# Small pneumatic semi-rotary drive

## Who needs it and why
Builders of assembly and packing machines turn small grippers, flaps and parts through a quarter turn. They want an air-powered drive that stands in close rows and needs no outside stops.

## Performance
- Swing 90° ±1°, cushioned at both ends
- Theoretical torque 0.3 N·m at 6 bar; at least 0.2 N·m usable
- 3 Hz full cycles with 0.00007 kg·m²; 0.00065 kg·m² when throttled to 0.5 s a stroke
- Shaft load 15 N radial at mid-spigot, 10 N axial
- No rotational free play at the shaft
- Starts from either end at 4 bar
- Internal leakage below 1 l/min at 6 bar
- No holding needed with the air off

## Supply and environment
- Air at 4 to 8 bar, ISO 8573-1 class 7:4:4
- 0 to 60 °C, damp factory air, no relubrication

## Must fit
- Machine face: 14 mm centring (f8 on the drive), 2 mm high; four M3 positions on a 25 mm square, two plain and two tapped, on opposite diagonals
- Side mounting: M3 clearance holes through both pairs of sides, 17 mm apart, 3 mm behind the face
- Output: 4 mm g7 spigot, 10 mm long, 3.5 mm over its flat, tip 13 mm ahead of the face
- Two M3 air connections, reached from behind because neighbours cover the sides

## Limits
- Cross-section within 33 × 33 mm
- Overall length at most 52 mm, spigot included
- Mass at most 75 g, as many drives ride on moving axes

## Business
- 1,500 a year
- Factory cost at most €60, with tooling written off over two years
- We have a general precision machine shop and an assembly and test room. Regular suppliers cover castings, extrusions, plastics, rubber, sheet metal, sintered parts, gear cutting, heat treatment, coating and standard parts.

---

# From a quarter turn to a tandem vane drive

## What the load does at the stop

Acceleration is easy; stopping is not. With even acceleration, a 90° stroke in 0.5 s ends at 2 × 1.571 / 0.5 = 6.3 rad/s. The large load then carries ½ × 0.00065 × 6.3² = 13 mJ. At 3 Hz a stroke lasts 1/6 s, and the small load arrives at 18.8 rad/s with 12 mJ. I design the stop for 13 mJ with 8 bar still pushing.

The other cases are 8 bar in the chambers, 15 N on the spigot 8 mm ahead of the face, and 10 N along the shaft.

## Where 0.3 N·m fits inside 33 mm

One vane gives T = p·L·(D² − d²)/8. With D = 18 mm, d = 10 mm and L = 9 mm, 6 bar gives 0.6 × 9 × 28 = 151 N·mm. I need two of them.

| Layout | Result at the brief's limits |
|---|---|
| Rack and pinion | Tooth backlash reaches the shaft directly; loses on free play |
| One larger vane, 9 mm long | Needs a 23.4 mm bore; with the same walls and screws outside it, the body grows to about 35 mm; too wide |
| Two opposed vanes in one chamber | Each has 180°. The swing takes 90° and a 7 mm vane about 89° at the 5 mm heel radius, so the dividers end in knife edges |
| One vane, 18 mm long | Fits, but an 18 mm deep chamber needs a cutter reach of 5.6 diameters in the 1.6 mm corners |
| **Two vanes in line, 9 mm each** | 0.302 N·m, 2.8 diameters of reach, one vane design used twice; costs a 2.1 mm partition |

Both chambers lie in a middle housing, open toward the ends. The end housings close them and carry the bearings. The divider is aluminium left standing in each chamber, so it needs no joint or seal of its own. Its flanks are the stops.

## A stop that is also the seal

Each vane is a rigid core under a polyurethane skin. The skin has two opposed lips round the blade and heel, and a ring lip round each neck that keeps air from the shaft. The lips stand 0.2 mm proud and bend when fitted; air presses them on.

Pads 1.5 mm thick meet the flanks at 44.5°. I estimate their joint stiffness at 34 N·m/rad, so 6 bar presses them in by 0.302/34 = 0.0089 rad, the last 0.5°. The blow is 0.4 + √(0.4² + 2 × 34 × 0.013) = 1.4 N·m; I use 1.5 N·m.

The price of soft stops is an angle that depends on pressure. The price of lips is friction, estimated at a fifth of the torque.

## Holding two plastic hubs without play

A slide-on flat or key would leave clearance. A 14-tooth involute spline, module 0.3, is pressed in with each tooth 0.01 mm tight. Shaft teeth vary by ±0.004 mm and hub spaces by ±0.003 mm, so the press stays between 0.003 and 0.017 mm. A flat along the spline admits the vanes in one position only.

The 4.8 mm spline passes through the front bearing's 5 mm bore, so the shaft goes in from the front. It therefore cannot carry a shoulder for the vanes; a separate spacer on the bearing's inner ring does that.

## Air pushes the shaft harder than the customer does

At 8 bar each vane is pushed sideways by 0.8 × 9 × (9 + 5) = 101 N. The bearings, 5 × 11 × 5 in front and 4 × 9 × 4 behind, stand 29.5 mm apart. Moments give about 94 N in front and 108 N behind. With the spigot load in its worst direction, each sees just over 110 N. Typical static ratings for these sizes are above 200 N.

Bending at the front vane is about 1,040 N·mm. On the 3.75 mm spline root (5.2 mm³) that is 200 MPa. The stop blow twists the 3.7 mm waist at 1,500/9.9 = 150 MPa, and the flatted root of the spigot at an estimated 200 MPa. At 48 HRC, 420 stainless steel yields above 1,000 MPa, so none of the three bends or twists it for good. Fatigue isn't shown: the bending and the twist reverse every stroke, and the notched spline root, the waist and the spigot's root must be calculated for it before release.

The collar takes thrust toward the rear; a shim and retaining ring take it toward the front. With 10 N of thrust the static sum is 0.6 × 113 + 0.5 × 10 = 73 N, so the radial 113 N still governs the bearings. Shims from 0.1 to 0.6 mm leave about 0.05 mm of end play.

## Two joints that must not open

Eight bar on the 21.2 mm pilots pulls with 0.8 × 353 = 282 N. Four M2 screws at 0.3 N·m give roughly 0.3/(0.2 × 0.002) = 750 N each, 3,000 N together.

The outer walls stay apart by 0.5 mm in front and 0.25 mm behind. The screws therefore always clamp the spigot ends onto the chamber walls, where a gap would let air round the lips. O-rings with 1 mm cord in 0.8 mm deep spaces seal the pilots.

## Air in from behind

Two M3 ports in the rear face feed 1.2 mm holes that run along the flanks' outer corners through both chambers. No lip reaches them at the stops, and grooves in the pads let air behind the vane, so it can start from either end. Both vanes sweep 0.79 cm³ a stroke; at 3 Hz the mean air speed in a hole is about 4 m/s. Valve, throttles and hoses belong to the machine. There are no cables.

## Cut from bar, except the vanes

Suppose dies for three housings cost €45,000. Over 3,000 drives that is €15 each, a quarter of the cost limit, and every fit would still need machining. Bar wins. Two small moulds serve 6,000 vanes in the same time, so moulding wins there. The housings weigh an estimated 51 g in aluminium; in steel they would weigh 51 × 7.85/2.7 = 148 g, about twice the limit for the whole drive.

| Piece | No. | Material | Process and what it asks |
|---|---|---|---|
| Flange housing | 1 | 6061-T6, anodised | Square bar, turned and milled from both ends, cross-drilled |
| Middle housing | 1 | 6061-T6, anodised | Each spigot turned with its end face; chambers milled from their own ends with round corners |
| Rear housing | 1 | 6061-T6, anodised | Turned; notches, ports and holes milled |
| Shaft | 1 | Stainless steel 420 | Turned, hobbed with run-out at both spline ends, flats milled together, hardened, diameters ground |
| Spacer | 1 | 6061-T6 | Turned, faced to length |
| Vane core | 2 | PBT-GF30 | Injection moulded with 0.5° draft; spline broached, as a core pin cannot hold the press fit |
| Vane seal | 2 | TPU | Moulded over the core |

Bought parts are the two sealed bearings, two O-rings 19.5 × 1, four screws M2 × 25, one dowel 2 × 20, a shim and a retaining ring.

## Building from the spigot backwards

1. Press the front bearing into the flange housing and insert the shaft.
2. Stand the shaft tip on an anvil, so that the balls carry no pressing force. Add the spacer and press on the front vane.
3. Fit dowel and O-rings to the middle housing and lower it over the vane. The dowel at 210° lies off the screws' mirror lines, so the housings fit one way only.
4. Press on the rear vane until the long necks meet.
5. Add the rear housing with its bearing, and tighten the screws crosswise.
6. Select the shim and fit the retaining ring. Run in, then test angle, torque and leakage.

Grease is for life. The pressed vanes are not meant to come off, so service means exchanging the drive.

## Check against the brief

| Target | Verdict |
|---|---|
| 90° ±1°, cushioned | To be tested; estimated 89.7° at 4 bar to 90.4° at 8 bar |
| 0.3 N·m theoretical | Met: 0.302 N·m |
| 0.2 N·m usable | To be tested; estimated 0.24 N·m |
| Both inertias and speeds | To be tested; 13 mJ at the stop, and the machine must throttle |
| 15 N radial, 10 N axial | Bearings met statically: 113 N against ratings above 200 N; shaft fatigue still to be calculated, bearing life to be tested |
| No free play | To be tested; the press leaves none when new, but the plastic relaxes and the minimum press is only 0.003 mm. What is left of it at 60 °C must be worked out first, and the teeth made tighter if that is nothing |
| Starts at 4 bar | To be tested; estimated breakaway drag below 0.09 of 0.20 N·m |
| Leakage below 1 l/min | To be tested; the lip corners at the closing joints are the critical places |
| Supply, 0 to 60 °C, damp air, greased for life | To be tested |
| Machine face, side holes, spigot, ports | Met as drawn: centring 13.97 mm, 2 mm high; M3 places on 25 mm; side holes 17 mm apart, 3 mm back; spigot 3.99 × 10 mm, 3.5 mm over its flat, tip at 13 mm; two M3 ports behind. The side holes cross inside the flange, so only one pair takes through screws at a time |
| 33 × 33 mm | Met: 30 × 30 mm |
| 52 mm long | Met: 46.7 mm |
| 75 g | Met: estimated 60 to 65 g |
| €60 | Not costed; bar-cut housings, shared vane moulds and standard bearings serve it, but piece prices, assembly time and tooling have yet to be added up |

Two other trade-offs remain. The middle housing is only 0.66 mm thick between the O-ring groove and the air holes; 8 bar stresses it there by about 0.8 × 9.1/0.66 = 11 MPa, against a yield near 275 MPa. Without air, only seal friction holds the load, which the brief allows.

design.py (build123d, millimetres) builds the pieces and their assembly, and ends with product, the parts list, where each made piece names the folder of its shop programs. Its other words: bodies: what moves as one, the first standing still; joins: how the copies of a body hold; joints: a tree, each at 0 in the pose drawn; flexible: thin and springy; stops: copies that meet at the end of a range; order: each copy with the way it comes from, and how far; show: about six seconds of the product at work; stands: false if it is held, hung or bolted down; mounted: what a wall, door or bench holds; yearly: how many are made in a year; spec: the ratings, loads, sizes and flows of such a product; drives: what moves each axis; tools: tool points with their payload.

FILE: design.py
"""Tandem semi-rotary vane drive, size 6: 90 degrees, 0.3 N m at 6 bar.

Every piece has the shaft's axis as its Z, the spigot toward +Z, and +Y up.
"""

import math

from build123d import *


# Ratings
SWING = 90
CUSHION_ANGLE = 0.5
RATED_BAR, MOST_BAR = 6, 8
CYCLES_HZ = 3
FRICTION_SHARE = 0.2  # the rated torque is theoretical: the greased lips take about a fifth of it
RADIAL_N, AXIAL_N = 15, 10
# The machine's throttles bring a load to the stop with 13 mJ at most: 0.00065 kg m2 in half a second a stroke, 0.00007 at 3 Hz
STOP_BLOW = 1.5  # N m on the stops from those 13 mJ and 8 bar

# Edges
EDGE = 0.15
HOLE_EDGE = 0.1
LEAD_IN = 0.3
TOOL_R = 0.2

# Flange housing
FLANGE, FLANGE_L = 30, 9.8
CORNER, CORNER_R = 1.7, 0.3
BOSS_D, BOSS_L, BOSS_EDGE = 14, 2, 0.3
BOSS_FIT = 0.03  # centring boss 14 f8
MOUNT_PITCH, MOUNT_D, MOUNT_M = 25, 3.2, 3  # their threads are drawn plain
CROSS_PITCH, CROSS_D, CROSS_BACK = 17, 3.5, 3  # they run through to the far sides

# Middle and rear housing
BODY_D, MIDDLE_L, REAR_L = 29.4, 12.9, 11
FRONT_SEAM_W, REAR_SEAM_W = 0.5, 0.25  # open down to the spigots, so that the screws always clamp their ends on the chamber walls
NOTCH_W, NOTCH_L, NOTCH_EDGE = 4.5, 3, 0.15
NOTCH_MOUTH = math.sqrt(BODY_D**2 - NOTCH_W**2) / 2 - NOTCH_EDGE

# Tie screws, ISO 4762 M2 x 25, at 0.3 N m with threadlocker
SCREWS, SCREW_CIRCLE = 4, 25
SCREW_M, SCREW_HEAD_D, SCREW_HEAD_L, SCREW_EDGE = 2, 3.8, 2, 0.2
SCREW_L, SCREW_KEY, SCREW_SOCKET_L = 25, 1.5, 1.1
SCREW_HOLE_D, SCREW_THREAD_L, SCREW_CORE_L = 2.2, 6.4, 7.4  # the tap's lead lies beyond the longest screw
PITCH = {2: 0.4, 3: 0.5}

# Chambers, one each side of the partition: a sector for the blade, and a bed in the divider for the vane's heel
BORE_D, BED_D, CHAMBER_L = 18, 10, 9
FLOOR_R, FLANK_R, BED_R = 0.5, 1.6, 1
MOUTH_W, MOUTH_L = 0.4, 0.7  # the lead-in opens 0.2 wider than the free lips
PASSAGE_D, PARTITION_BORE_D = 5.5, 6.8

# Pilots between the housings, and their O-rings
PILOT_D, PILOT_FIT = 21.2, 0.03
PILOT_L = 3.6
GLAND_D, GLAND_L, GLAND_BACK = 19.6, 1.3, 1
O_RING_D, O_RING_CORD = 19.5, 1

# Dowel, ISO 2338: m6 in H7, shut in by the end housings, and off the screws' mirror lines, so that they fit one way only
PIN_D, PIN_EDGE, PIN_LEAD_ANGLE = 2, 0.2, 60
DOWEL_L, DOWEL_CIRCLE, DOWEL_ANGLE, DOWEL_HOLE_D, DOWEL_HOLE_L = 20, 25.4, 210, 2.1, 3.8

# Air ports, M3 with a flat seat for a 5.5 mm sealing ring
PORT_M, PORT_PITCH, PORT_DOWN = 3, 16, 3
PORT_THREAD_L, PORT_CORE_L = 4.5, 5.5
AIR_D = 1.2

# Ball bearings: bore, outside, width, over the inner ring, over the seal, inside the outer ring's face
FRONT_BEARING = (5, 11, 5, 6.6, 8.8, 10)  # 685-2RS
REAR_BEARING = (4, 9, 4, 5.2, 7.4, 8.2)  # 684-2RS
BEARING_EDGE, SEAT_EDGE = 0.1, 0.2
SEAT_PRESS, JOURNAL_FIT = 0.01, 0.005  # seats M7; journals g5, which slide through the fitted bearings
FRONT_SEAT_D, REAR_SEAT_D = FRONT_BEARING[1] - SEAT_PRESS, REAR_BEARING[1] - SEAT_PRESS
FRONT_JOURNAL_D, REAR_JOURNAL_D = FRONT_BEARING[0] - JOURNAL_FIT, REAR_BEARING[0] - JOURNAL_FIT
BEARING_SEAL_BACK, BEARING_SEAL_T, BEARING_GAP = 0.3, 0.4, 0.05
FRONT_RELIEF_D, REAR_RELIEF_D, RELIEF_L = 9.4, 7.6, 0.4  # the shoulders clear the inner rings
REAR_SEAT_L = 5.7

# Shaft
SPIGOT_D, SPIGOT_L, SPIGOT_FLAT, SPIGOT_EDGE = 4, 10, 3.5, 0.25
SPIGOT_FIT = 0.01  # spigot 4 g7
COLLAR_D, COLLAR_L, COLLAR_FRONT = 8, 0.8, 3
UNDERCUT, UNDERCUT_L, UNDERCUT_RAMP = 0.12, 0.6, 0.4
SHOULDER_D = 6.4
JOURNAL_L = 4.5
SHAFT_BACK, CENTRE_D = 33.6, 1.6
GROOVE_D, GROOVE_W = 3.8, 0.5  # DIN 471 for a 4 mm shaft
CLIP_T, CLIP_B, CLIP_OFFSET, CLIP_GAP = 0.4, 0.9, 0.15, 0.5
CLIP_LUG, CLIP_LUGS_W, CLIP_EYE_D = 2.2, 4.1, 1
SHIM_BORE_D, SHIM_D, SHIM_T = 4.1, 6, 0.3  # picked from 0.1 to 0.6 thick to leave 0.05 of end play

# The vanes' seat: an involute spline, with a flat that admits them in one position
MODULE, TEETH, PRESSURE_ANGLE, SHIFT = 0.3, 14, 25, 0.5
KEY_D, KEY_FLAT, KEY_FROM, KEY_END = 4.8, 2.1, 5.75, 26.6
WAIST_D, FRONT_WAIST_L, REAR_WAIST_L = 3.7, 1.35, 0.7  # room for the hob to run out
KEY_ROOT_D = MODULE * (TEETH - 2.5 + 2 * SHIFT)
KEY_TOOTH = MODULE * (math.pi / 2 + 2 * SHIFT * math.tan(math.radians(PRESSURE_ANGLE)))
KEY_BORE_D, KEY_CLEAR, KEY_PRESS = 4.15, 0.02, 0.01  # the hubs are pressed on, each tooth 0.01 tight
# Teeth +-0.004 thick, every shaft gauged over pins once it is hard; the hubs' spaces +-0.003 wide, by go and no-go spline plugs
KEY_PILOT_D, KEY_MOUTH_D = 3.9, 5

# The spacer that the front vane is pressed down to, and its passage in the flange
SPACER_BORE_D, SPACER_D, SPACER_PASSAGE_D = 4.9, 6.5, 7

# Vanes: a rigid core under a skin of polyurethane, 94 Shore A, greased for life
DRAFT, MOULD_R, SMALL_R = 0.5, 0.5, 0.3
HUB_D, CORE_L, NECK_D = 8.2, 7, 6.4
BLADE_T, BLADE_END, BLADE_ROOT_R = 4, 7.2, 3
VANE_T, PAD_FROM, PAD_END = 7, 3.6, 7.8
PAD_GROOVES, PAD_GROOVE_W, PAD_GROOVE_DEPTH = 2, 0.6, 0.4

# A lip's section: how far aside of the blade's middle, and how far proud of the chamber's wall as moulded
GAP, SQUEEZE = 0.2, 0.2
LIP_BACK = [(0.9, -GAP), (1.8, SQUEEZE), (2, 0.05)]  # root, sealing edge, rim
LIP_HOLLOW = [(1, -0.65), (2, -0.25)]  # the side that the air presses on
TIP_FLARE, HEEL_FLARE, FLARE_L = 0.25, 0.2, 0.55  # widest at the end wall, so that the squeeze drives them into the lead-in's corner
RING_OFFSET = 2.5  # the ring lips have that section, so much further from the axis

# Places along the axis, from the flange's face
MIDDLE_Z = -FLANGE_L - MIDDLE_L / 2
REAR_Z = -FLANGE_L - MIDDLE_L
BACK_Z = REAR_Z - REAR_L
MIDDLE_END = MIDDLE_L / 2 + PILOT_L
PARTITION = 2 * (MIDDLE_END - CHAMBER_L)
FRONT_VANE_Z, REAR_VANE_Z = (MIDDLE_Z + way * (PARTITION + CHAMBER_L) / 2 for way in (1, -1))
FRONT_BEARING_Z = BOSS_L - FRONT_BEARING[2] / 2
REAR_BEARING_Z = BACK_Z + REAR_SEAT_L - REAR_BEARING[2] / 2
SHIM_Z = REAR_BEARING_Z - REAR_BEARING[2] / 2 - SHIM_T
CLIP_Z = SHIM_Z - CLIP_T
GROOVE_Z = CLIP_Z - (GROOVE_W - CLIP_T) / 2
TIP_Z = COLLAR_FRONT + SPIGOT_L
OUTER_NECK_Z, INNER_NECK_Z = CHAMBER_L / 2 - GAP, -(CHAMBER_L + PARTITION) / 2  # from a vane's middle
SPACER_Z = FRONT_VANE_Z + OUTER_NECK_Z
SPACER_L = BOSS_L - FRONT_BEARING[2] - SPACER_Z


def polar(diameter, angle):
    return (diameter / 2 * math.cos(math.radians(angle)), diameter / 2 * math.sin(math.radians(angle)))


# Hole patterns
MOUNT_PLAIN = [(-way * MOUNT_PITCH / 2, way * MOUNT_PITCH / 2) for way in (1, -1)]
MOUNT_TAPPED = [(way * MOUNT_PITCH / 2, way * MOUNT_PITCH / 2) for way in (1, -1)]
SCREW_PLACES = [polar(SCREW_CIRCLE, k * 360 / SCREWS) for k in range(SCREWS)]
DOWEL_PLACE = polar(DOWEL_CIRCLE, DOWEL_ANGLE)
PORT_PLACES = [(way * PORT_PITCH / 2, -PORT_DOWN) for way in (1, -1)]


def torque(bar):
    """Theoretical torque of both vanes in N m."""
    return round(2 * bar / 10 * CHAMBER_L * (BORE_D**2 - BED_D**2) / 8 / 1000, 2)


def rims(part, diameter, z=None):
    """The round edges of that diameter, at height z if it is given."""
    rounds = part.edges().filter_by(GeomType.CIRCLE).filter_by(lambda e: abs(2 * e.radius - diameter) < 1e-4)
    return rounds if z is None else rounds.filter_by(lambda e: abs(e.arc_center.Z - z) < 1e-4)


def walls(part):
    """The faces of a prism that run along Z."""
    return part.faces().filter_by(Plane.XY, reverse=True)


def make_flange_housing():
    """Origin on the mounting face."""
    seat_l = FRONT_BEARING[2]
    with BuildPart() as part:
        with BuildSketch() as outline:
            Rectangle(FLANGE, FLANGE)
            chamfer(outline.vertices(), CORNER)
            fillet(outline.vertices(), CORNER_R)
        extrude(amount=-FLANGE_L)
        chamfer(part.faces().filter_by(Plane.XY).edges(), EDGE)
        with BuildSketch():
            Circle((BOSS_D - BOSS_FIT) / 2)
        extrude(amount=BOSS_L)
        chamfer(rims(part, BOSS_D - BOSS_FIT, BOSS_L), BOSS_EDGE)
        fillet(rims(part, BOSS_D - BOSS_FIT, 0), TOOL_R)

        # Bearing seat, relief and shaft passage
        with Locations((0, 0, BOSS_L)):
            Hole(FRONT_SEAT_D / 2, seat_l)
            Hole(FRONT_RELIEF_D / 2, seat_l + RELIEF_L)
            Hole(SPACER_PASSAGE_D / 2)
        chamfer(rims(part, FRONT_SEAT_D, BOSS_L), SEAT_EDGE)

        # The pilot recess, whose floor is the front chamber's wall; tie screw threads and dowel hole
        with Locations((0, 0, -FLANGE_L)):
            Hole(PILOT_D / 2, PILOT_L)
            with Locations(*SCREW_PLACES):
                Hole(SCREW_M / 2, SCREW_THREAD_L)
                Hole((SCREW_M - PITCH[SCREW_M]) / 2, SCREW_CORE_L)
            with Locations(DOWEL_PLACE):
                Hole(DOWEL_HOLE_D / 2, DOWEL_HOLE_L)
        chamfer(rims(part, PILOT_D, -FLANGE_L), LEAD_IN)
        chamfer(rims(part, DOWEL_HOLE_D, -FLANGE_L), PIN_EDGE)
        chamfer(rims(part, SCREW_M, -FLANGE_L), HOLE_EDGE)

        # Mounting holes on a 25 mm square: two plain, two M3
        with Locations(*MOUNT_PLAIN):
            Hole(MOUNT_D / 2)
        with Locations(*MOUNT_TAPPED):
            Hole(MOUNT_M / 2)
        chamfer(rims(part, MOUNT_D) + rims(part, MOUNT_M), HOLE_EDGE)

        # Two pairs of cross holes for M3 screws
        for across in (Plane.XZ, Plane.YZ):
            with BuildSketch(across):
                with Locations((-CROSS_PITCH / 2, -CROSS_BACK), (CROSS_PITCH / 2, -CROSS_BACK)):
                    Circle(CROSS_D / 2)
            extrude(amount=FLANGE / 2, both=True, mode=Mode.SUBTRACT)
        chamfer(rims(part, CROSS_D), HOLE_EDGE)
    return part.part


def chamber_outline():
    """The blade's sector lies below the axis. What stays above it is the divider, whose flanks are the stops"""
    with BuildSketch() as outline:
        Circle(BORE_D / 2)
        for way, side in ((1, Align.MIN), (-1, Align.MAX)):
            with Locations(Rotation(0, 0, way * (SWING / 2 - CUSHION_ANGLE))):
                with Locations((way * VANE_T / 2, 0)):
                    Rectangle(BORE_D, BORE_D, align=(side, Align.CENTER), mode=Mode.SUBTRACT)
        with Locations(Rotation(0, 0, -90)):
            Circle(BED_D / 2)
        fillet(outline.vertices().group_by(Axis.Y)[0], FLANK_R)
        fillet(outline.vertices().group_by(Axis.Y)[-1], BED_R)
    return outline.sketch


def make_middle_housing():
    """Holds both chambers and their dividers. Origin in the middle of the partition."""
    pilot, chamber = PILOT_D - PILOT_FIT, chamber_outline()
    with BuildPart() as part:
        # One half: the spigot and its O-ring groove
        with BuildSketch():
            Circle(pilot / 2)
        extrude(amount=MIDDLE_END)
        chamfer(rims(part, pilot, MIDDLE_END), LEAD_IN)
        with BuildSketch(Plane.XY.offset(MIDDLE_END - GLAND_BACK)):
            Circle(PILOT_D / 2)
            Circle(GLAND_D / 2, mode=Mode.SUBTRACT)
        extrude(amount=-GLAND_L, mode=Mode.SUBTRACT)

        # The chamber, with a round floor corner and a lead-in that the lips fill
        with BuildSketch(Plane.XY.offset(MIDDLE_END)):
            add(chamber)
        extrude(amount=-CHAMBER_L, mode=Mode.SUBTRACT)
        fillet(part.faces().filter_by(Plane.XY).sort_by(Axis.Z)[1].edges(), FLOOR_R)
        end = part.faces().sort_by(Axis.Z)[-1]
        chamfer(end.inner_wires()[0].edges(), MOUTH_W, MOUTH_L, reference=end)
        mirror(about=Plane.XY)
        Hole(PARTITION_BORE_D / 2)

        # The outer wall stops short of both end housings, and leaves the seams
        with BuildSketch(Plane.XY.offset(REAR_SEAM_W - MIDDLE_L / 2)):
            Circle(BODY_D / 2)
            Circle(pilot / 2, mode=Mode.SUBTRACT)
        extrude(amount=MIDDLE_L - FRONT_SEAM_W - REAR_SEAM_W)

        # Tie screw holes, the reamed dowel hole, and an air hole along each flank's outer corner through both chambers
        with Locations(*SCREW_PLACES):
            Hole(SCREW_HOLE_D / 2)
        with Locations((*DOWEL_PLACE, MIDDLE_L / 2 - FRONT_SEAM_W)):
            CounterSinkHole(PIN_D / 2, PIN_D / 2 + PIN_EDGE, counter_sink_angle=PIN_LEAD_ANGLE)
        with Locations(*PORT_PLACES):
            Hole(AIR_D / 2)
    return part.part


def make_rear_housing():
    """Origin on the joint face."""
    with BuildPart() as part:
        with BuildSketch():
            Circle(BODY_D / 2)
        extrude(amount=-REAR_L)
        chamfer(rims(part, BODY_D), HOLE_EDGE)

        # The pilot recess, whose floor is the rear chamber's wall; shaft passage and dowel hole
        Hole(PILOT_D / 2, PILOT_L)
        Hole(PASSAGE_D / 2)
        with Locations(DOWEL_PLACE):
            Hole(DOWEL_HOLE_D / 2, DOWEL_HOLE_L)
        chamfer(rims(part, PILOT_D, 0), LEAD_IN)
        chamfer(rims(part, DOWEL_HOLE_D, 0), PIN_EDGE)

        # Bearing seat and air ports
        with Locations((0, 0, -REAR_L)):
            Hole(REAR_SEAT_D / 2, REAR_SEAT_L)
            Hole(REAR_RELIEF_D / 2, REAR_SEAT_L + RELIEF_L)
            with Locations(*PORT_PLACES):
                Hole(PORT_M / 2, PORT_THREAD_L)
                Hole((PORT_M - PITCH[PORT_M]) / 2, PORT_CORE_L)
                Hole(AIR_D / 2)
        chamfer(rims(part, REAR_SEAT_D, -REAR_L), LEAD_IN)
        chamfer(rims(part, PORT_M, -REAR_L), HOLE_EDGE)

        # Open notches for the screw heads
        with BuildSketch(Plane.XY.offset(-REAR_L)):
            with PolarLocations(SCREW_CIRCLE / 2 + NOTCH_W / 2, SCREWS):
                SlotCenterToCenter(NOTCH_W, NOTCH_W)
        extrude(amount=NOTCH_L, mode=Mode.SUBTRACT)

        # Their mouths are broken where they meet the outer wall
        with BuildSketch(Plane.XY.offset(-REAR_L)):
            with PolarLocations(NOTCH_MOUTH, SCREWS):
                Polygon((0, NOTCH_W / 2), (0, -NOTCH_W / 2), (NOTCH_W / 2, -NOTCH_W), (NOTCH_W / 2, NOTCH_W), align=None)
        extrude(amount=NOTCH_L, mode=Mode.SUBTRACT)
        with Locations(*SCREW_PLACES):
            CounterSinkHole(SCREW_HOLE_D / 2, SCREW_HOLE_D / 2 + HOLE_EDGE, counter_sink_angle=90)
    return part.part


def spline_outline(root_d, thickness):
    """Involute teeth, so thick on the pitch circle, the first toward +X; their round tips are the hubs' fillets"""
    pitch_d = MODULE * TEETH
    base_d = pitch_d * math.cos(math.radians(PRESSURE_ANGLE))

    def involute(diameter):
        angle = math.acos(min(base_d / diameter, 1))
        return math.tan(angle) - angle

    flank = [polar(d, math.degrees(thickness / pitch_d + involute(pitch_d) - involute(d))) for d in (KEY_ROOT_D, pitch_d, KEY_D)]
    other = [(x, -y) for x, y in flank]
    with BuildSketch() as tooth:
        with BuildLine():
            arc = ThreePointArc(*flank)
            TangentArc(flank[-1], other[-1], tangent=arc % 1)
            ThreePointArc(*other)
            Polyline(other[0], (KEY_ROOT_D / 4, 0), flank[0])
        make_face()
    with BuildSketch() as outline:
        Circle(root_d / 2)
        with PolarLocations(0, TEETH):
            add(tooth.sketch)
    return outline.sketch


def make_shaft():
    """Hardened to 48 HRC. Origin in the plane of the mounting face."""
    spline = spline_outline(KEY_ROOT_D, KEY_TOOTH)
    spigot, front, rear = (SPIGOT_D - SPIGOT_FIT) / 2, FRONT_JOURNAL_D / 2, REAR_JOURNAL_D / 2
    collar_back, tooth_edge = COLLAR_FRONT - COLLAR_L, (KEY_D - WAIST_D) / 2
    with BuildPart() as part:
        with BuildSketch(Plane.XZ):
            Polygon(
                (0, -SHAFT_BACK + CENTRE_D / 2 / math.tan(math.radians(30))),
                (CENTRE_D / 2, -SHAFT_BACK),
                (rear, -SHAFT_BACK),
                (rear, -KEY_END - 2 * REAR_WAIST_L),
                (WAIST_D / 2, -KEY_END - REAR_WAIST_L),
                (WAIST_D / 2, -KEY_END),
                (KEY_D / 2, tooth_edge - KEY_END),
                (KEY_D / 2, -tooth_edge - KEY_FROM),
                (WAIST_D / 2, -KEY_FROM),
                (WAIST_D / 2, FRONT_WAIST_L - KEY_FROM),
                (front, BOSS_L - JOURNAL_L),
                (front, BOSS_L - UNDERCUT_L - UNDERCUT_RAMP),
                (front - UNDERCUT, BOSS_L - UNDERCUT_L),
                (front - UNDERCUT, BOSS_L),
                (SHOULDER_D / 2, BOSS_L),
                (SHOULDER_D / 2, collar_back),
                (COLLAR_D / 2, collar_back),
                (COLLAR_D / 2, COLLAR_FRONT),
                (spigot - UNDERCUT, COLLAR_FRONT),
                (spigot - UNDERCUT, COLLAR_FRONT + UNDERCUT_L),
                (spigot, COLLAR_FRONT + UNDERCUT_L + UNDERCUT_RAMP),
                (spigot, TIP_Z),
                (0, TIP_Z),
                align=None,
            )
        revolve(axis=Axis.Z)
        chamfer(rims(part, 2 * spigot, TIP_Z), SPIGOT_EDGE)
        chamfer(rims(part, 2 * rear, -SHAFT_BACK), LEAD_IN)
        chamfer(rims(part, COLLAR_D, COLLAR_FRONT), HOLE_EDGE)
        fillet(rims(part, 2 * (spigot - UNDERCUT), COLLAR_FRONT) + rims(part, 2 * (front - UNDERCUT), BOSS_L), TOOL_R)

        # Retaining ring groove
        with BuildSketch(Plane.XY.offset(GROOVE_Z)):
            Circle(KEY_D / 2)
            Circle(GROOVE_D / 2, mode=Mode.SUBTRACT)
        extrude(amount=GROOVE_W, mode=Mode.SUBTRACT)

        # The spigot's flat points away from the blades
        with BuildSketch(Plane.XY.offset(COLLAR_FRONT)):
            with Locations((0, SPIGOT_FLAT - SPIGOT_D / 2)):
                Rectangle(COLLAR_D, SPIGOT_D, align=(Align.CENTER, Align.MIN))
        extrude(amount=SPIGOT_L, mode=Mode.SUBTRACT)

        # The spline that carries both vanes
        with BuildSketch(Plane.XY.offset(-KEY_FROM)):
            Circle(KEY_D)
            add(spline, mode=Mode.SUBTRACT)
        extrude(amount=KEY_FROM - KEY_END, mode=Mode.SUBTRACT)

        # Its flat runs from end to end
        with BuildSketch(Plane.XY.offset(-KEY_FROM)):
            with Locations((0, KEY_FLAT)):
                Rectangle(KEY_D, KEY_D, align=(Align.CENTER, Align.MIN))
        extrude(amount=KEY_FROM - KEY_END, mode=Mode.SUBTRACT)
    return part.part


def make_spacer():
    """Stands on the front bearing's inner ring and stops the vanes in the middle of their chambers; the spline's tips centre it"""
    with BuildPart() as part:
        with BuildSketch():
            Circle(SPACER_D / 2)
            Circle(SPACER_BORE_D / 2, mode=Mode.SUBTRACT)
        extrude(amount=SPACER_L)
        chamfer(rims(part, SPACER_D) + rims(part, SPACER_BORE_D), HOLE_EDGE)
    return part.part


def hub_bore():
    """The spline as the broach cuts it: tight on the flanks, clear at tips, roots and flat"""
    spline = spline_outline(KEY_BORE_D, KEY_TOOTH - KEY_PRESS)
    with BuildSketch() as outline:
        add(spline)
        with Locations((0, KEY_FLAT + KEY_CLEAR)):
            Rectangle(KEY_D, KEY_D, align=(Align.CENTER, Align.MIN), mode=Mode.SUBTRACT)
    return outline.sketch


def make_vane_core(broached=True):
    """Hub and blade, with +Z toward the end housing; as moulded it has a round pilot for the broach"""
    bore = hub_bore()
    with BuildPart() as part:
        with BuildSketch(Plane.XY.offset(CORE_L / 2)) as outline:
            Circle(HUB_D / 2)
            Rectangle(BLADE_T, BLADE_END, align=(Align.CENTER, Align.MAX))
            end, root = outline.vertices().group_by(Axis.Y)[:2]
            fillet(root, BLADE_ROOT_R)
            fillet(end, MOULD_R)
        extrude(amount=-CORE_L)
        draft(walls(part), Plane.XY.offset(CORE_L / 2), -DRAFT)

        # Necks back the ring lips; the long ones meet in the partition, and fit nowhere else
        with BuildSketch(Plane.XY.offset(INNER_NECK_Z)):
            Circle(NECK_D / 2)
        extrude(amount=OUTER_NECK_Z - INNER_NECK_Z)
        fillet(rims(part, NECK_D, CORE_L / 2) + rims(part, NECK_D, -CORE_L / 2), SMALL_R)

        # The pilot, which widens toward the long neck, and a lead-in at each end
        with BuildSketch(Plane.XY.offset(OUTER_NECK_Z)):
            Circle(KEY_PILOT_D / 2)
        extrude(amount=INNER_NECK_Z - OUTER_NECK_Z, taper=-DRAFT, mode=Mode.SUBTRACT)
        for z, turn in ((OUTER_NECK_Z, 0), (INNER_NECK_Z, 180)):
            with Locations(Location((0, 0, z), (turn, 0, 0))):
                CounterSinkHole(KEY_ROOT_D / 2, KEY_MOUTH_D / 2, counter_sink_angle=90)
        if broached:
            with BuildSketch():
                add(bore)
            extrude(amount=CHAMBER_L, both=True, mode=Mode.SUBTRACT)
    return part.part


def lip_outline(aside, proud):
    """The chamber's section that far aside of the blade's middle, grown by proud: round at the floor, flared into the lead-in"""
    end = CHAMBER_L / 2 + proud

    def side(diameter, flare, way):
        steps = [(proud, -end), (proud, end - SQUEEZE - FLARE_L), (proud + flare, end - SQUEEZE), (proud + flare, end)]
        return [(way * math.sqrt((diameter / 2 + out) ** 2 - aside**2), z) for out, z in steps]

    heel, tip = side(BED_D, HEEL_FLARE, 1), side(BORE_D, TIP_FLARE, -1)
    with BuildSketch(Plane.YZ.offset(aside)) as outline:
        Polygon(*heel, *tip[::-1], align=None)
        fillet(outline.vertices().group_by(Axis.Y)[0], max(FLOOR_R + proud, SMALL_R))
    return outline.sketch


def make_vane_seal():
    """Two opposed lips run round blade, hub and heel, and a ring lip round each neck; all slide on the housings alone"""
    core = make_vane_core(broached=False)
    back, hollow = ([lip_outline(*station) for station in stations] for stations in ([(0, -GAP), *LIP_BACK], LIP_HOLLOW))
    with BuildPart() as part:
        # One side's lip, which the air presses against the walls
        loft(back, ruled=True)
        loft(hollow, ruled=True, mode=Mode.SUBTRACT)

        # Its stop pad; grooves let the air behind it while it lies on the stop
        with BuildSketch(Plane.XY.offset(-CORE_L / 2)) as pad:
            with Locations((0, -PAD_FROM)):
                Rectangle(VANE_T / 2, PAD_END - PAD_FROM, align=(Align.MIN, Align.MAX))
            fillet(pad.vertices().group_by(Axis.X)[-1], MOULD_R)
        extrude(amount=CORE_L)
        with BuildSketch(Plane.XZ):
            with Locations((VANE_T / 2, 0)):
                with GridLocations(0, CORE_L / (PAD_GROOVES + 1), 1, PAD_GROOVES):
                    RectangleRounded(2 * PAD_GROOVE_DEPTH, PAD_GROOVE_W, TOOL_R)
        extrude(amount=PAD_END, mode=Mode.SUBTRACT)
        mirror(about=Plane.YZ)

        # The ring lips keep the air from the shaft
        ring = [(RING_OFFSET + aside, CHAMBER_L / 2 + proud) for aside, proud in LIP_BACK + LIP_HOLLOW[::-1]]
        with BuildSketch(Plane.XZ):
            Polygon((NECK_D / 2, CORE_L / 2), (NECK_D / 2 + 2 * SMALL_R, CORE_L / 2), *ring[::-1], (NECK_D / 2, OUTER_NECK_Z), align=None)
            mirror(about=Plane.XZ)
        revolve(axis=Axis.Z)

        # Inside them it stays clear of the walls
        with BuildSketch(Plane.XZ):
            Polygon((0, OUTER_NECK_Z), *ring[:2], (0, ring[1][1]), align=None)
            mirror(about=Plane.XZ)
        revolve(axis=Axis.Z, mode=Mode.SUBTRACT)
        Hole(NECK_D / 2)
        add(core, mode=Mode.SUBTRACT)
    return part.part


def bearing_outer(bore, outside, width, inner_d, seal_d, face_d):
    """About the bearing's middle; outer ring, balls and cage are drawn as one"""
    seal_face, seal_back = width / 2 - BEARING_SEAL_BACK, width / 2 - BEARING_SEAL_BACK - BEARING_SEAL_T
    with BuildPart() as part:
        with BuildSketch(Plane.XZ):
            Polygon(
                (inner_d / 2 + BEARING_GAP, 0),
                (outside / 2, 0),
                (outside / 2, width / 2),
                (face_d / 2, width / 2),
                (seal_d / 2, seal_face),
                (seal_d / 2, seal_back),
                (inner_d / 2 + BEARING_GAP, seal_back),
                align=None,
            )
        revolve(axis=Axis.Z)
        chamfer(rims(part, outside, width / 2), BEARING_EDGE)
        mirror(about=Plane.XY)
    return part.part


def bearing_inner(bore, outside, width, inner_d, seal_d, face_d):
    with BuildPart() as part:
        Cylinder(inner_d / 2, width)
        Hole(bore / 2)
        chamfer(rims(part, bore), BEARING_EDGE)
    return part.part


def bearing_seal(bore, outside, width, inner_d, seal_d, face_d):
    with BuildPart() as part:
        Cylinder(seal_d / 2, BEARING_SEAL_T)
        Hole(inner_d / 2 + BEARING_GAP)
    return part.part


def make_front_bearing_outer():
    return bearing_outer(*FRONT_BEARING)


def make_front_bearing_inner():
    return bearing_inner(*FRONT_BEARING)


def make_front_bearing_seal():
    return bearing_seal(*FRONT_BEARING)


def make_rear_bearing_outer():
    return bearing_outer(*REAR_BEARING)


def make_rear_bearing_inner():
    return bearing_inner(*REAR_BEARING)


def make_rear_bearing_seal():
    return bearing_seal(*REAR_BEARING)


def make_tie_screw():
    with BuildPart() as part:
        with BuildSketch():
            Circle(SCREW_HEAD_D / 2)
        extrude(amount=SCREW_HEAD_L)
        with BuildSketch():
            Circle(SCREW_M / 2)
        extrude(amount=-SCREW_L)
        fillet(rims(part, SCREW_HEAD_D, SCREW_HEAD_L), SCREW_EDGE)
        chamfer(rims(part, SCREW_M, -SCREW_L), SCREW_EDGE)
        with BuildSketch(Plane.XY.offset(SCREW_HEAD_L)):
            RegularPolygon(SCREW_KEY / 2, 6, major_radius=False)
        extrude(amount=-SCREW_SOCKET_L, mode=Mode.SUBTRACT)
    return part.part


def make_housing_dowel():
    with BuildPart() as part:
        with BuildSketch():
            Circle(PIN_D / 2)
        extrude(amount=DOWEL_L)
        chamfer(rims(part, PIN_D), PIN_EDGE)
    return part.part


def make_o_ring():
    with BuildPart() as part:
        Torus((O_RING_D + O_RING_CORD) / 2, O_RING_CORD / 2)
    return part.part


def make_shim():
    with BuildPart() as part:
        with BuildSketch():
            Circle(SHIM_D / 2)
            Circle(SHIM_BORE_D / 2, mode=Mode.SUBTRACT)
        extrude(amount=SHIM_T)
    return part.part


def make_retaining_ring():
    """DIN 471, as it sits in its groove."""
    with BuildPart() as part:
        with BuildSketch():
            with Locations((0, -CLIP_OFFSET)):
                Circle(GROOVE_D / 2 + CLIP_B - CLIP_OFFSET)
            Rectangle(CLIP_LUGS_W, GROOVE_D / 2 + CLIP_LUG, align=(Align.CENTER, Align.MIN))
            Circle(GROOVE_D / 2 + CLIP_LUG, mode=Mode.INTERSECT)
            with Locations(*[(way * (CLIP_LUGS_W + CLIP_GAP) / 4, (GROOVE_D + CLIP_LUG) / 2) for way in (1, -1)]):
                Circle(CLIP_EYE_D / 2, mode=Mode.SUBTRACT)
            Circle(GROOVE_D / 2, mode=Mode.SUBTRACT)
            Rectangle(CLIP_GAP, GROOVE_D + CLIP_LUG, align=(Align.CENTER, Align.MIN), mode=Mode.SUBTRACT)
        extrude(amount=CLIP_T)
    return part.part


def at(z, place=(0, 0), turned=False):
    """A place z along the drive's axis, which lies level, half a flange above the floor."""
    return Location((0, 0, FLANGE / 2), (90, 0, 0)) * Location((*place, z), (0, 180 * turned, 0))


def point(z, place=(0, 0)):
    return [round(v, 3) for v in at(z, place).position]


def seal_places(z, bearing):
    return [at(z + way * (bearing[2] / 2 - BEARING_SEAL_BACK - BEARING_SEAL_T / 2)) for way in (1, -1)]


if __name__ == "__main__":
    vane_core, vane_seal = make_vane_core(), make_vane_seal()
    front_seal, rear_seal = make_front_bearing_seal(), make_rear_bearing_seal()
    screw, o_ring = make_tie_screw(), make_o_ring()
    vanes = (at(FRONT_VANE_Z), at(REAR_VANE_Z, turned=True))
    assembly = Compound(children=[
        at(0) * make_flange_housing(),  # Flange housing-1
        at(MIDDLE_Z) * make_middle_housing(),  # Middle housing-1
        at(REAR_Z) * make_rear_housing(),  # Rear housing-1
        at(0) * make_shaft(),  # Shaft-1
        at(SPACER_Z) * make_spacer(),  # Spacer-1
        *[place * vane_core for place in vanes],  # Vane core
        *[place * vane_seal for place in vanes],  # Vane seal
        at(MIDDLE_Z - DOWEL_L / 2, DOWEL_PLACE) * make_housing_dowel(),  # Housing dowel-1
        *[at(MIDDLE_Z + way * (MIDDLE_END - GLAND_BACK - GLAND_L / 2)) * o_ring for way in (1, -1)],  # O-ring
        at(FRONT_BEARING_Z) * make_front_bearing_outer(),  # Front bearing outer-1
        at(FRONT_BEARING_Z) * make_front_bearing_inner(),  # Front bearing inner-1
        *[place * front_seal for place in seal_places(FRONT_BEARING_Z, FRONT_BEARING)],  # Front bearing seal
        at(REAR_BEARING_Z) * make_rear_bearing_outer(),  # Rear bearing outer-1
        at(REAR_BEARING_Z) * make_rear_bearing_inner(),  # Rear bearing inner-1
        *[place * rear_seal for place in seal_places(REAR_BEARING_Z, REAR_BEARING)],  # Rear bearing seal
        *[at(BACK_Z + NOTCH_L, place, turned=True) * screw for place in SCREW_PLACES],  # Tie screw
        at(SHIM_Z) * make_shim(),  # Shim-1
        at(CLIP_Z) * make_retaining_ring(),  # Retaining ring-1
    ])

FRONT, BACK = [0, -1, 0], [0, 1, 0]
HOUSING = {"material": "aluminium 6061-T6", "finish": "silver anodised aluminium"}
BEARING_685, BEARING_684 = "ball bearing 685-2RS 5x11x5", "ball bearing 684-2RS 4x9x4"


def overmoulded_vane(copy):
    return {"group": f"vane {copy}", "steps": [{"put": [f"Vane core-{copy}"]}, {"put": [f"Vane seal-{copy}"], "in_place": "poured"}]}


def bearing_parts(end):
    return [f"{end} bearing outer-1", f"{end} bearing inner-1", f"{end} bearing seal-1", f"{end} bearing seal-2"]


product = {
    "name": "Tandem semi-rotary vane drive, size 6, 90 degrees",
    "yearly": 1500,
    "pieces": {
        "Flange housing": {"folder": "flange_housing", **HOUSING},
        "Middle housing": {"folder": "middle_housing", **HOUSING},
        "Rear housing": {"folder": "rear_housing", **HOUSING},
        "Shaft": {"folder": "shaft", "material": "stainless steel 420", "finish": "stainless steel"},
        "Spacer": {"folder": "spacer", "material": "aluminium 6061-T6", "finish": "aluminium"},
        "Vane core": {"folder": "vane_core", "material": "PBT-GF30", "finish": "black plastic"},
        "Vane seal": {"folder": "vane_seal", "material": "TPU", "finish": "#d9a520 plastic"},
        "Housing dowel": {"bought": f"ISO2338 {PIN_D}x{DOWEL_L}"},
        "O-ring": {"bought": f"ORING {O_RING_D}x{O_RING_CORD}", "material": "TPU"},
        "Front bearing outer": {"bought": BEARING_685, "material": "bearing steel 100Cr6", "finish": "polished steel", "grams": 1.3},
        "Front bearing inner": {"bought": BEARING_685, "material": "bearing steel 100Cr6", "finish": "polished steel", "grams": 0.5},
        "Front bearing seal": {"bought": BEARING_685, "material": "rubber NBR", "finish": "black rubber", "grams": 0.03},
        "Rear bearing outer": {"bought": BEARING_684, "material": "bearing steel 100Cr6", "finish": "polished steel", "grams": 0.7},
        "Rear bearing inner": {"bought": BEARING_684, "material": "bearing steel 100Cr6", "finish": "polished steel", "grams": 0.25},
        "Rear bearing seal": {"bought": BEARING_684, "material": "rubber NBR", "finish": "black rubber", "grams": 0.02},
        "Tie screw": {"bought": f"ISO4762 M{SCREW_M}x{SCREW_L}", "finish": "zinc steel"},
        "Shim": {"bought": f"shim ring 4x{SHIM_D}x{SHIM_T}", "material": "spring steel", "finish": "steel", "grams": 0.04},
        "Retaining ring": {"bought": "retaining ring DIN 471 4x0.4", "material": "spring steel", "finish": "blackened steel", "grams": 0.04, "flexible": True},
    },
    "bodies": {
        "housing": ["Flange housing-1"],
        "rotor": ["Shaft-1", "Spacer-1", "Vane core-1", "Vane core-2", "Vane seal-1", "Vane seal-2", "Front bearing inner-1", "Rear bearing inner-1", "Shim-1", "Retaining ring-1"],
    },
    "joins": [
        # A light press only: shoulders, collar and retaining ring hold the bearings along the axis
        ["Front bearing outer-1", "Flange housing-1", "press"],
        ["Rear bearing outer-1", "Rear housing-1", "press"],
        *[[f"Vane seal-{n}", f"Vane core-{n}", "overmould"] for n in (1, 2)],
        *[[f"Vane core-{n}", "Shaft-1", "press"] for n in (1, 2)],
        ["Retaining ring-1", "Shaft-1", "snap"],
    ],
    "joints": [{"name": "swing", "type": "hinge", "on": "housing", "moves": "rotor", "at": point(0), "axis": FRONT, "range": [-SWING / 2, SWING / 2]}],
    # The pads meet the dividers' flanks half a degree before each end, and 6 bar presses them in by that much
    "stops": [{"joint": "swing", "at": way * SWING / 2, "between": [f"Vane seal-{n}", "Middle housing-1"]} for way in (1, -1) for n in (1, 2)],
    # Supply: air at 4 to 8 bar from the machine's 5/2 valve to the two M3 ports. There is nothing electric.
    # Both vanes drive; the torques are theoretical, at 6 and 8 bar, and the speed is a stroke's mean
    "drives": [{"joint": "swing", "by": ["Middle housing-1", "Vane core-1"], "rated": torque(RATED_BAR), "peak": torque(MOST_BAR), "speed": 2 * SWING * CYCLES_HZ, "brake": False}],
    # The payload is the permitted radial load, centred on the axis; what limits a load is its inertia, 0.00065 kg m2
    "tools": [{"on": "Shaft-1", "at": point(TIP_Z - SPIGOT_L / 2), "payload_kg": RADIAL_N / 10}],
    "order": [
        overmoulded_vane(1),
        overmoulded_vane(2),
        {"group": "middle", "steps": [
            {"put": ["Middle housing-1"]},
            {"put": ["Housing dowel-1"], "from": FRONT, "travel": 24},
            {"put": ["O-ring-1"], "from": FRONT, "travel": 6},
            {"put": ["O-ring-2"], "from": BACK, "travel": 6},
        ]},
        {"group": "rear", "steps": [
            {"put": ["Rear housing-1"]},
            {"put": bearing_parts("Rear"), "from": BACK, "travel": 10},
        ]},
        {"put": ["Flange housing-1"]},
        {"put": bearing_parts("Front"), "from": FRONT, "travel": 10},
        {"put": ["Shaft-1"], "from": FRONT, "travel": 40},
        {"put": ["Spacer-1"], "from": BACK, "travel": 32},
        {"put": ["@vane 1"], "from": BACK, "travel": 28},
        {"put": ["@middle"], "from": BACK, "travel": 50},
        {"put": ["@vane 2"], "from": BACK, "travel": 70},
        {"put": ["@rear"], "from": BACK, "travel": 85},
        {"put": [f"Tie screw-{n + 1}" for n in range(SCREWS)], "from": BACK, "travel": 115},
        {"put": ["Shim-1"], "from": BACK, "travel": 105},
        {"put": ["Retaining ring-1"], "from": BACK, "travel": 110},
    ],
    "show": [
        {"move": {"swing": SWING / 2}, "seconds": 0.7},
        *[{"move": {"swing": way * SWING / 2}, "seconds": seconds} for seconds in (1.3, 0.5, *[0.5 / CYCLES_HZ] * CYCLES_HZ) for way in (-1, 1)],
        {"move": {"swing": 0}, "seconds": 0.7},
    ],
    "stands": False,
    "mounted": ["Flange housing-1"],
    "spec": {
        "grams": 60,
        "size": [FLANGE, TIP_Z - BACK_Z, FLANGE],
        "mates": [["Rear housing-1", "M3"], ["Flange housing-1", "M3"], ["Flange housing-1", f"holes {MOUNT_PITCH}"]],
        "work": [{"drive": "swing", "by": "fluid", "out": "swing", "travel": SWING, "newtons": 1000 * torque(RATED_BAR) * (1 - FRICTION_SHARE), "rated": 1000 * torque(RATED_BAR)}],
        "loads": [
            {"on": "Shaft-1", "newtons": RADIAL_N, "way": [0, 0, -1], "at": point(TIP_Z - SPIGOT_L / 2)},
            {"on": "Shaft-1", "newtons": AXIAL_N, "way": FRONT, "at": point(TIP_Z)},
            {"joint": "swing", "newton_metres": STOP_BLOW},
            {"in": "Middle housing-1", "bar": MOST_BAR},
        ],
        # Each port fills and empties one side of both vanes: "out" is the blind end of its way, in the front chamber
        "flows": [{"of": "air", "bar": MOST_BAR, "in": point(BACK_Z + 1, port), "out": point(FRONT_VANE_Z, port), "bore": AIR_D} for port in PORT_PLACES],
    },
}
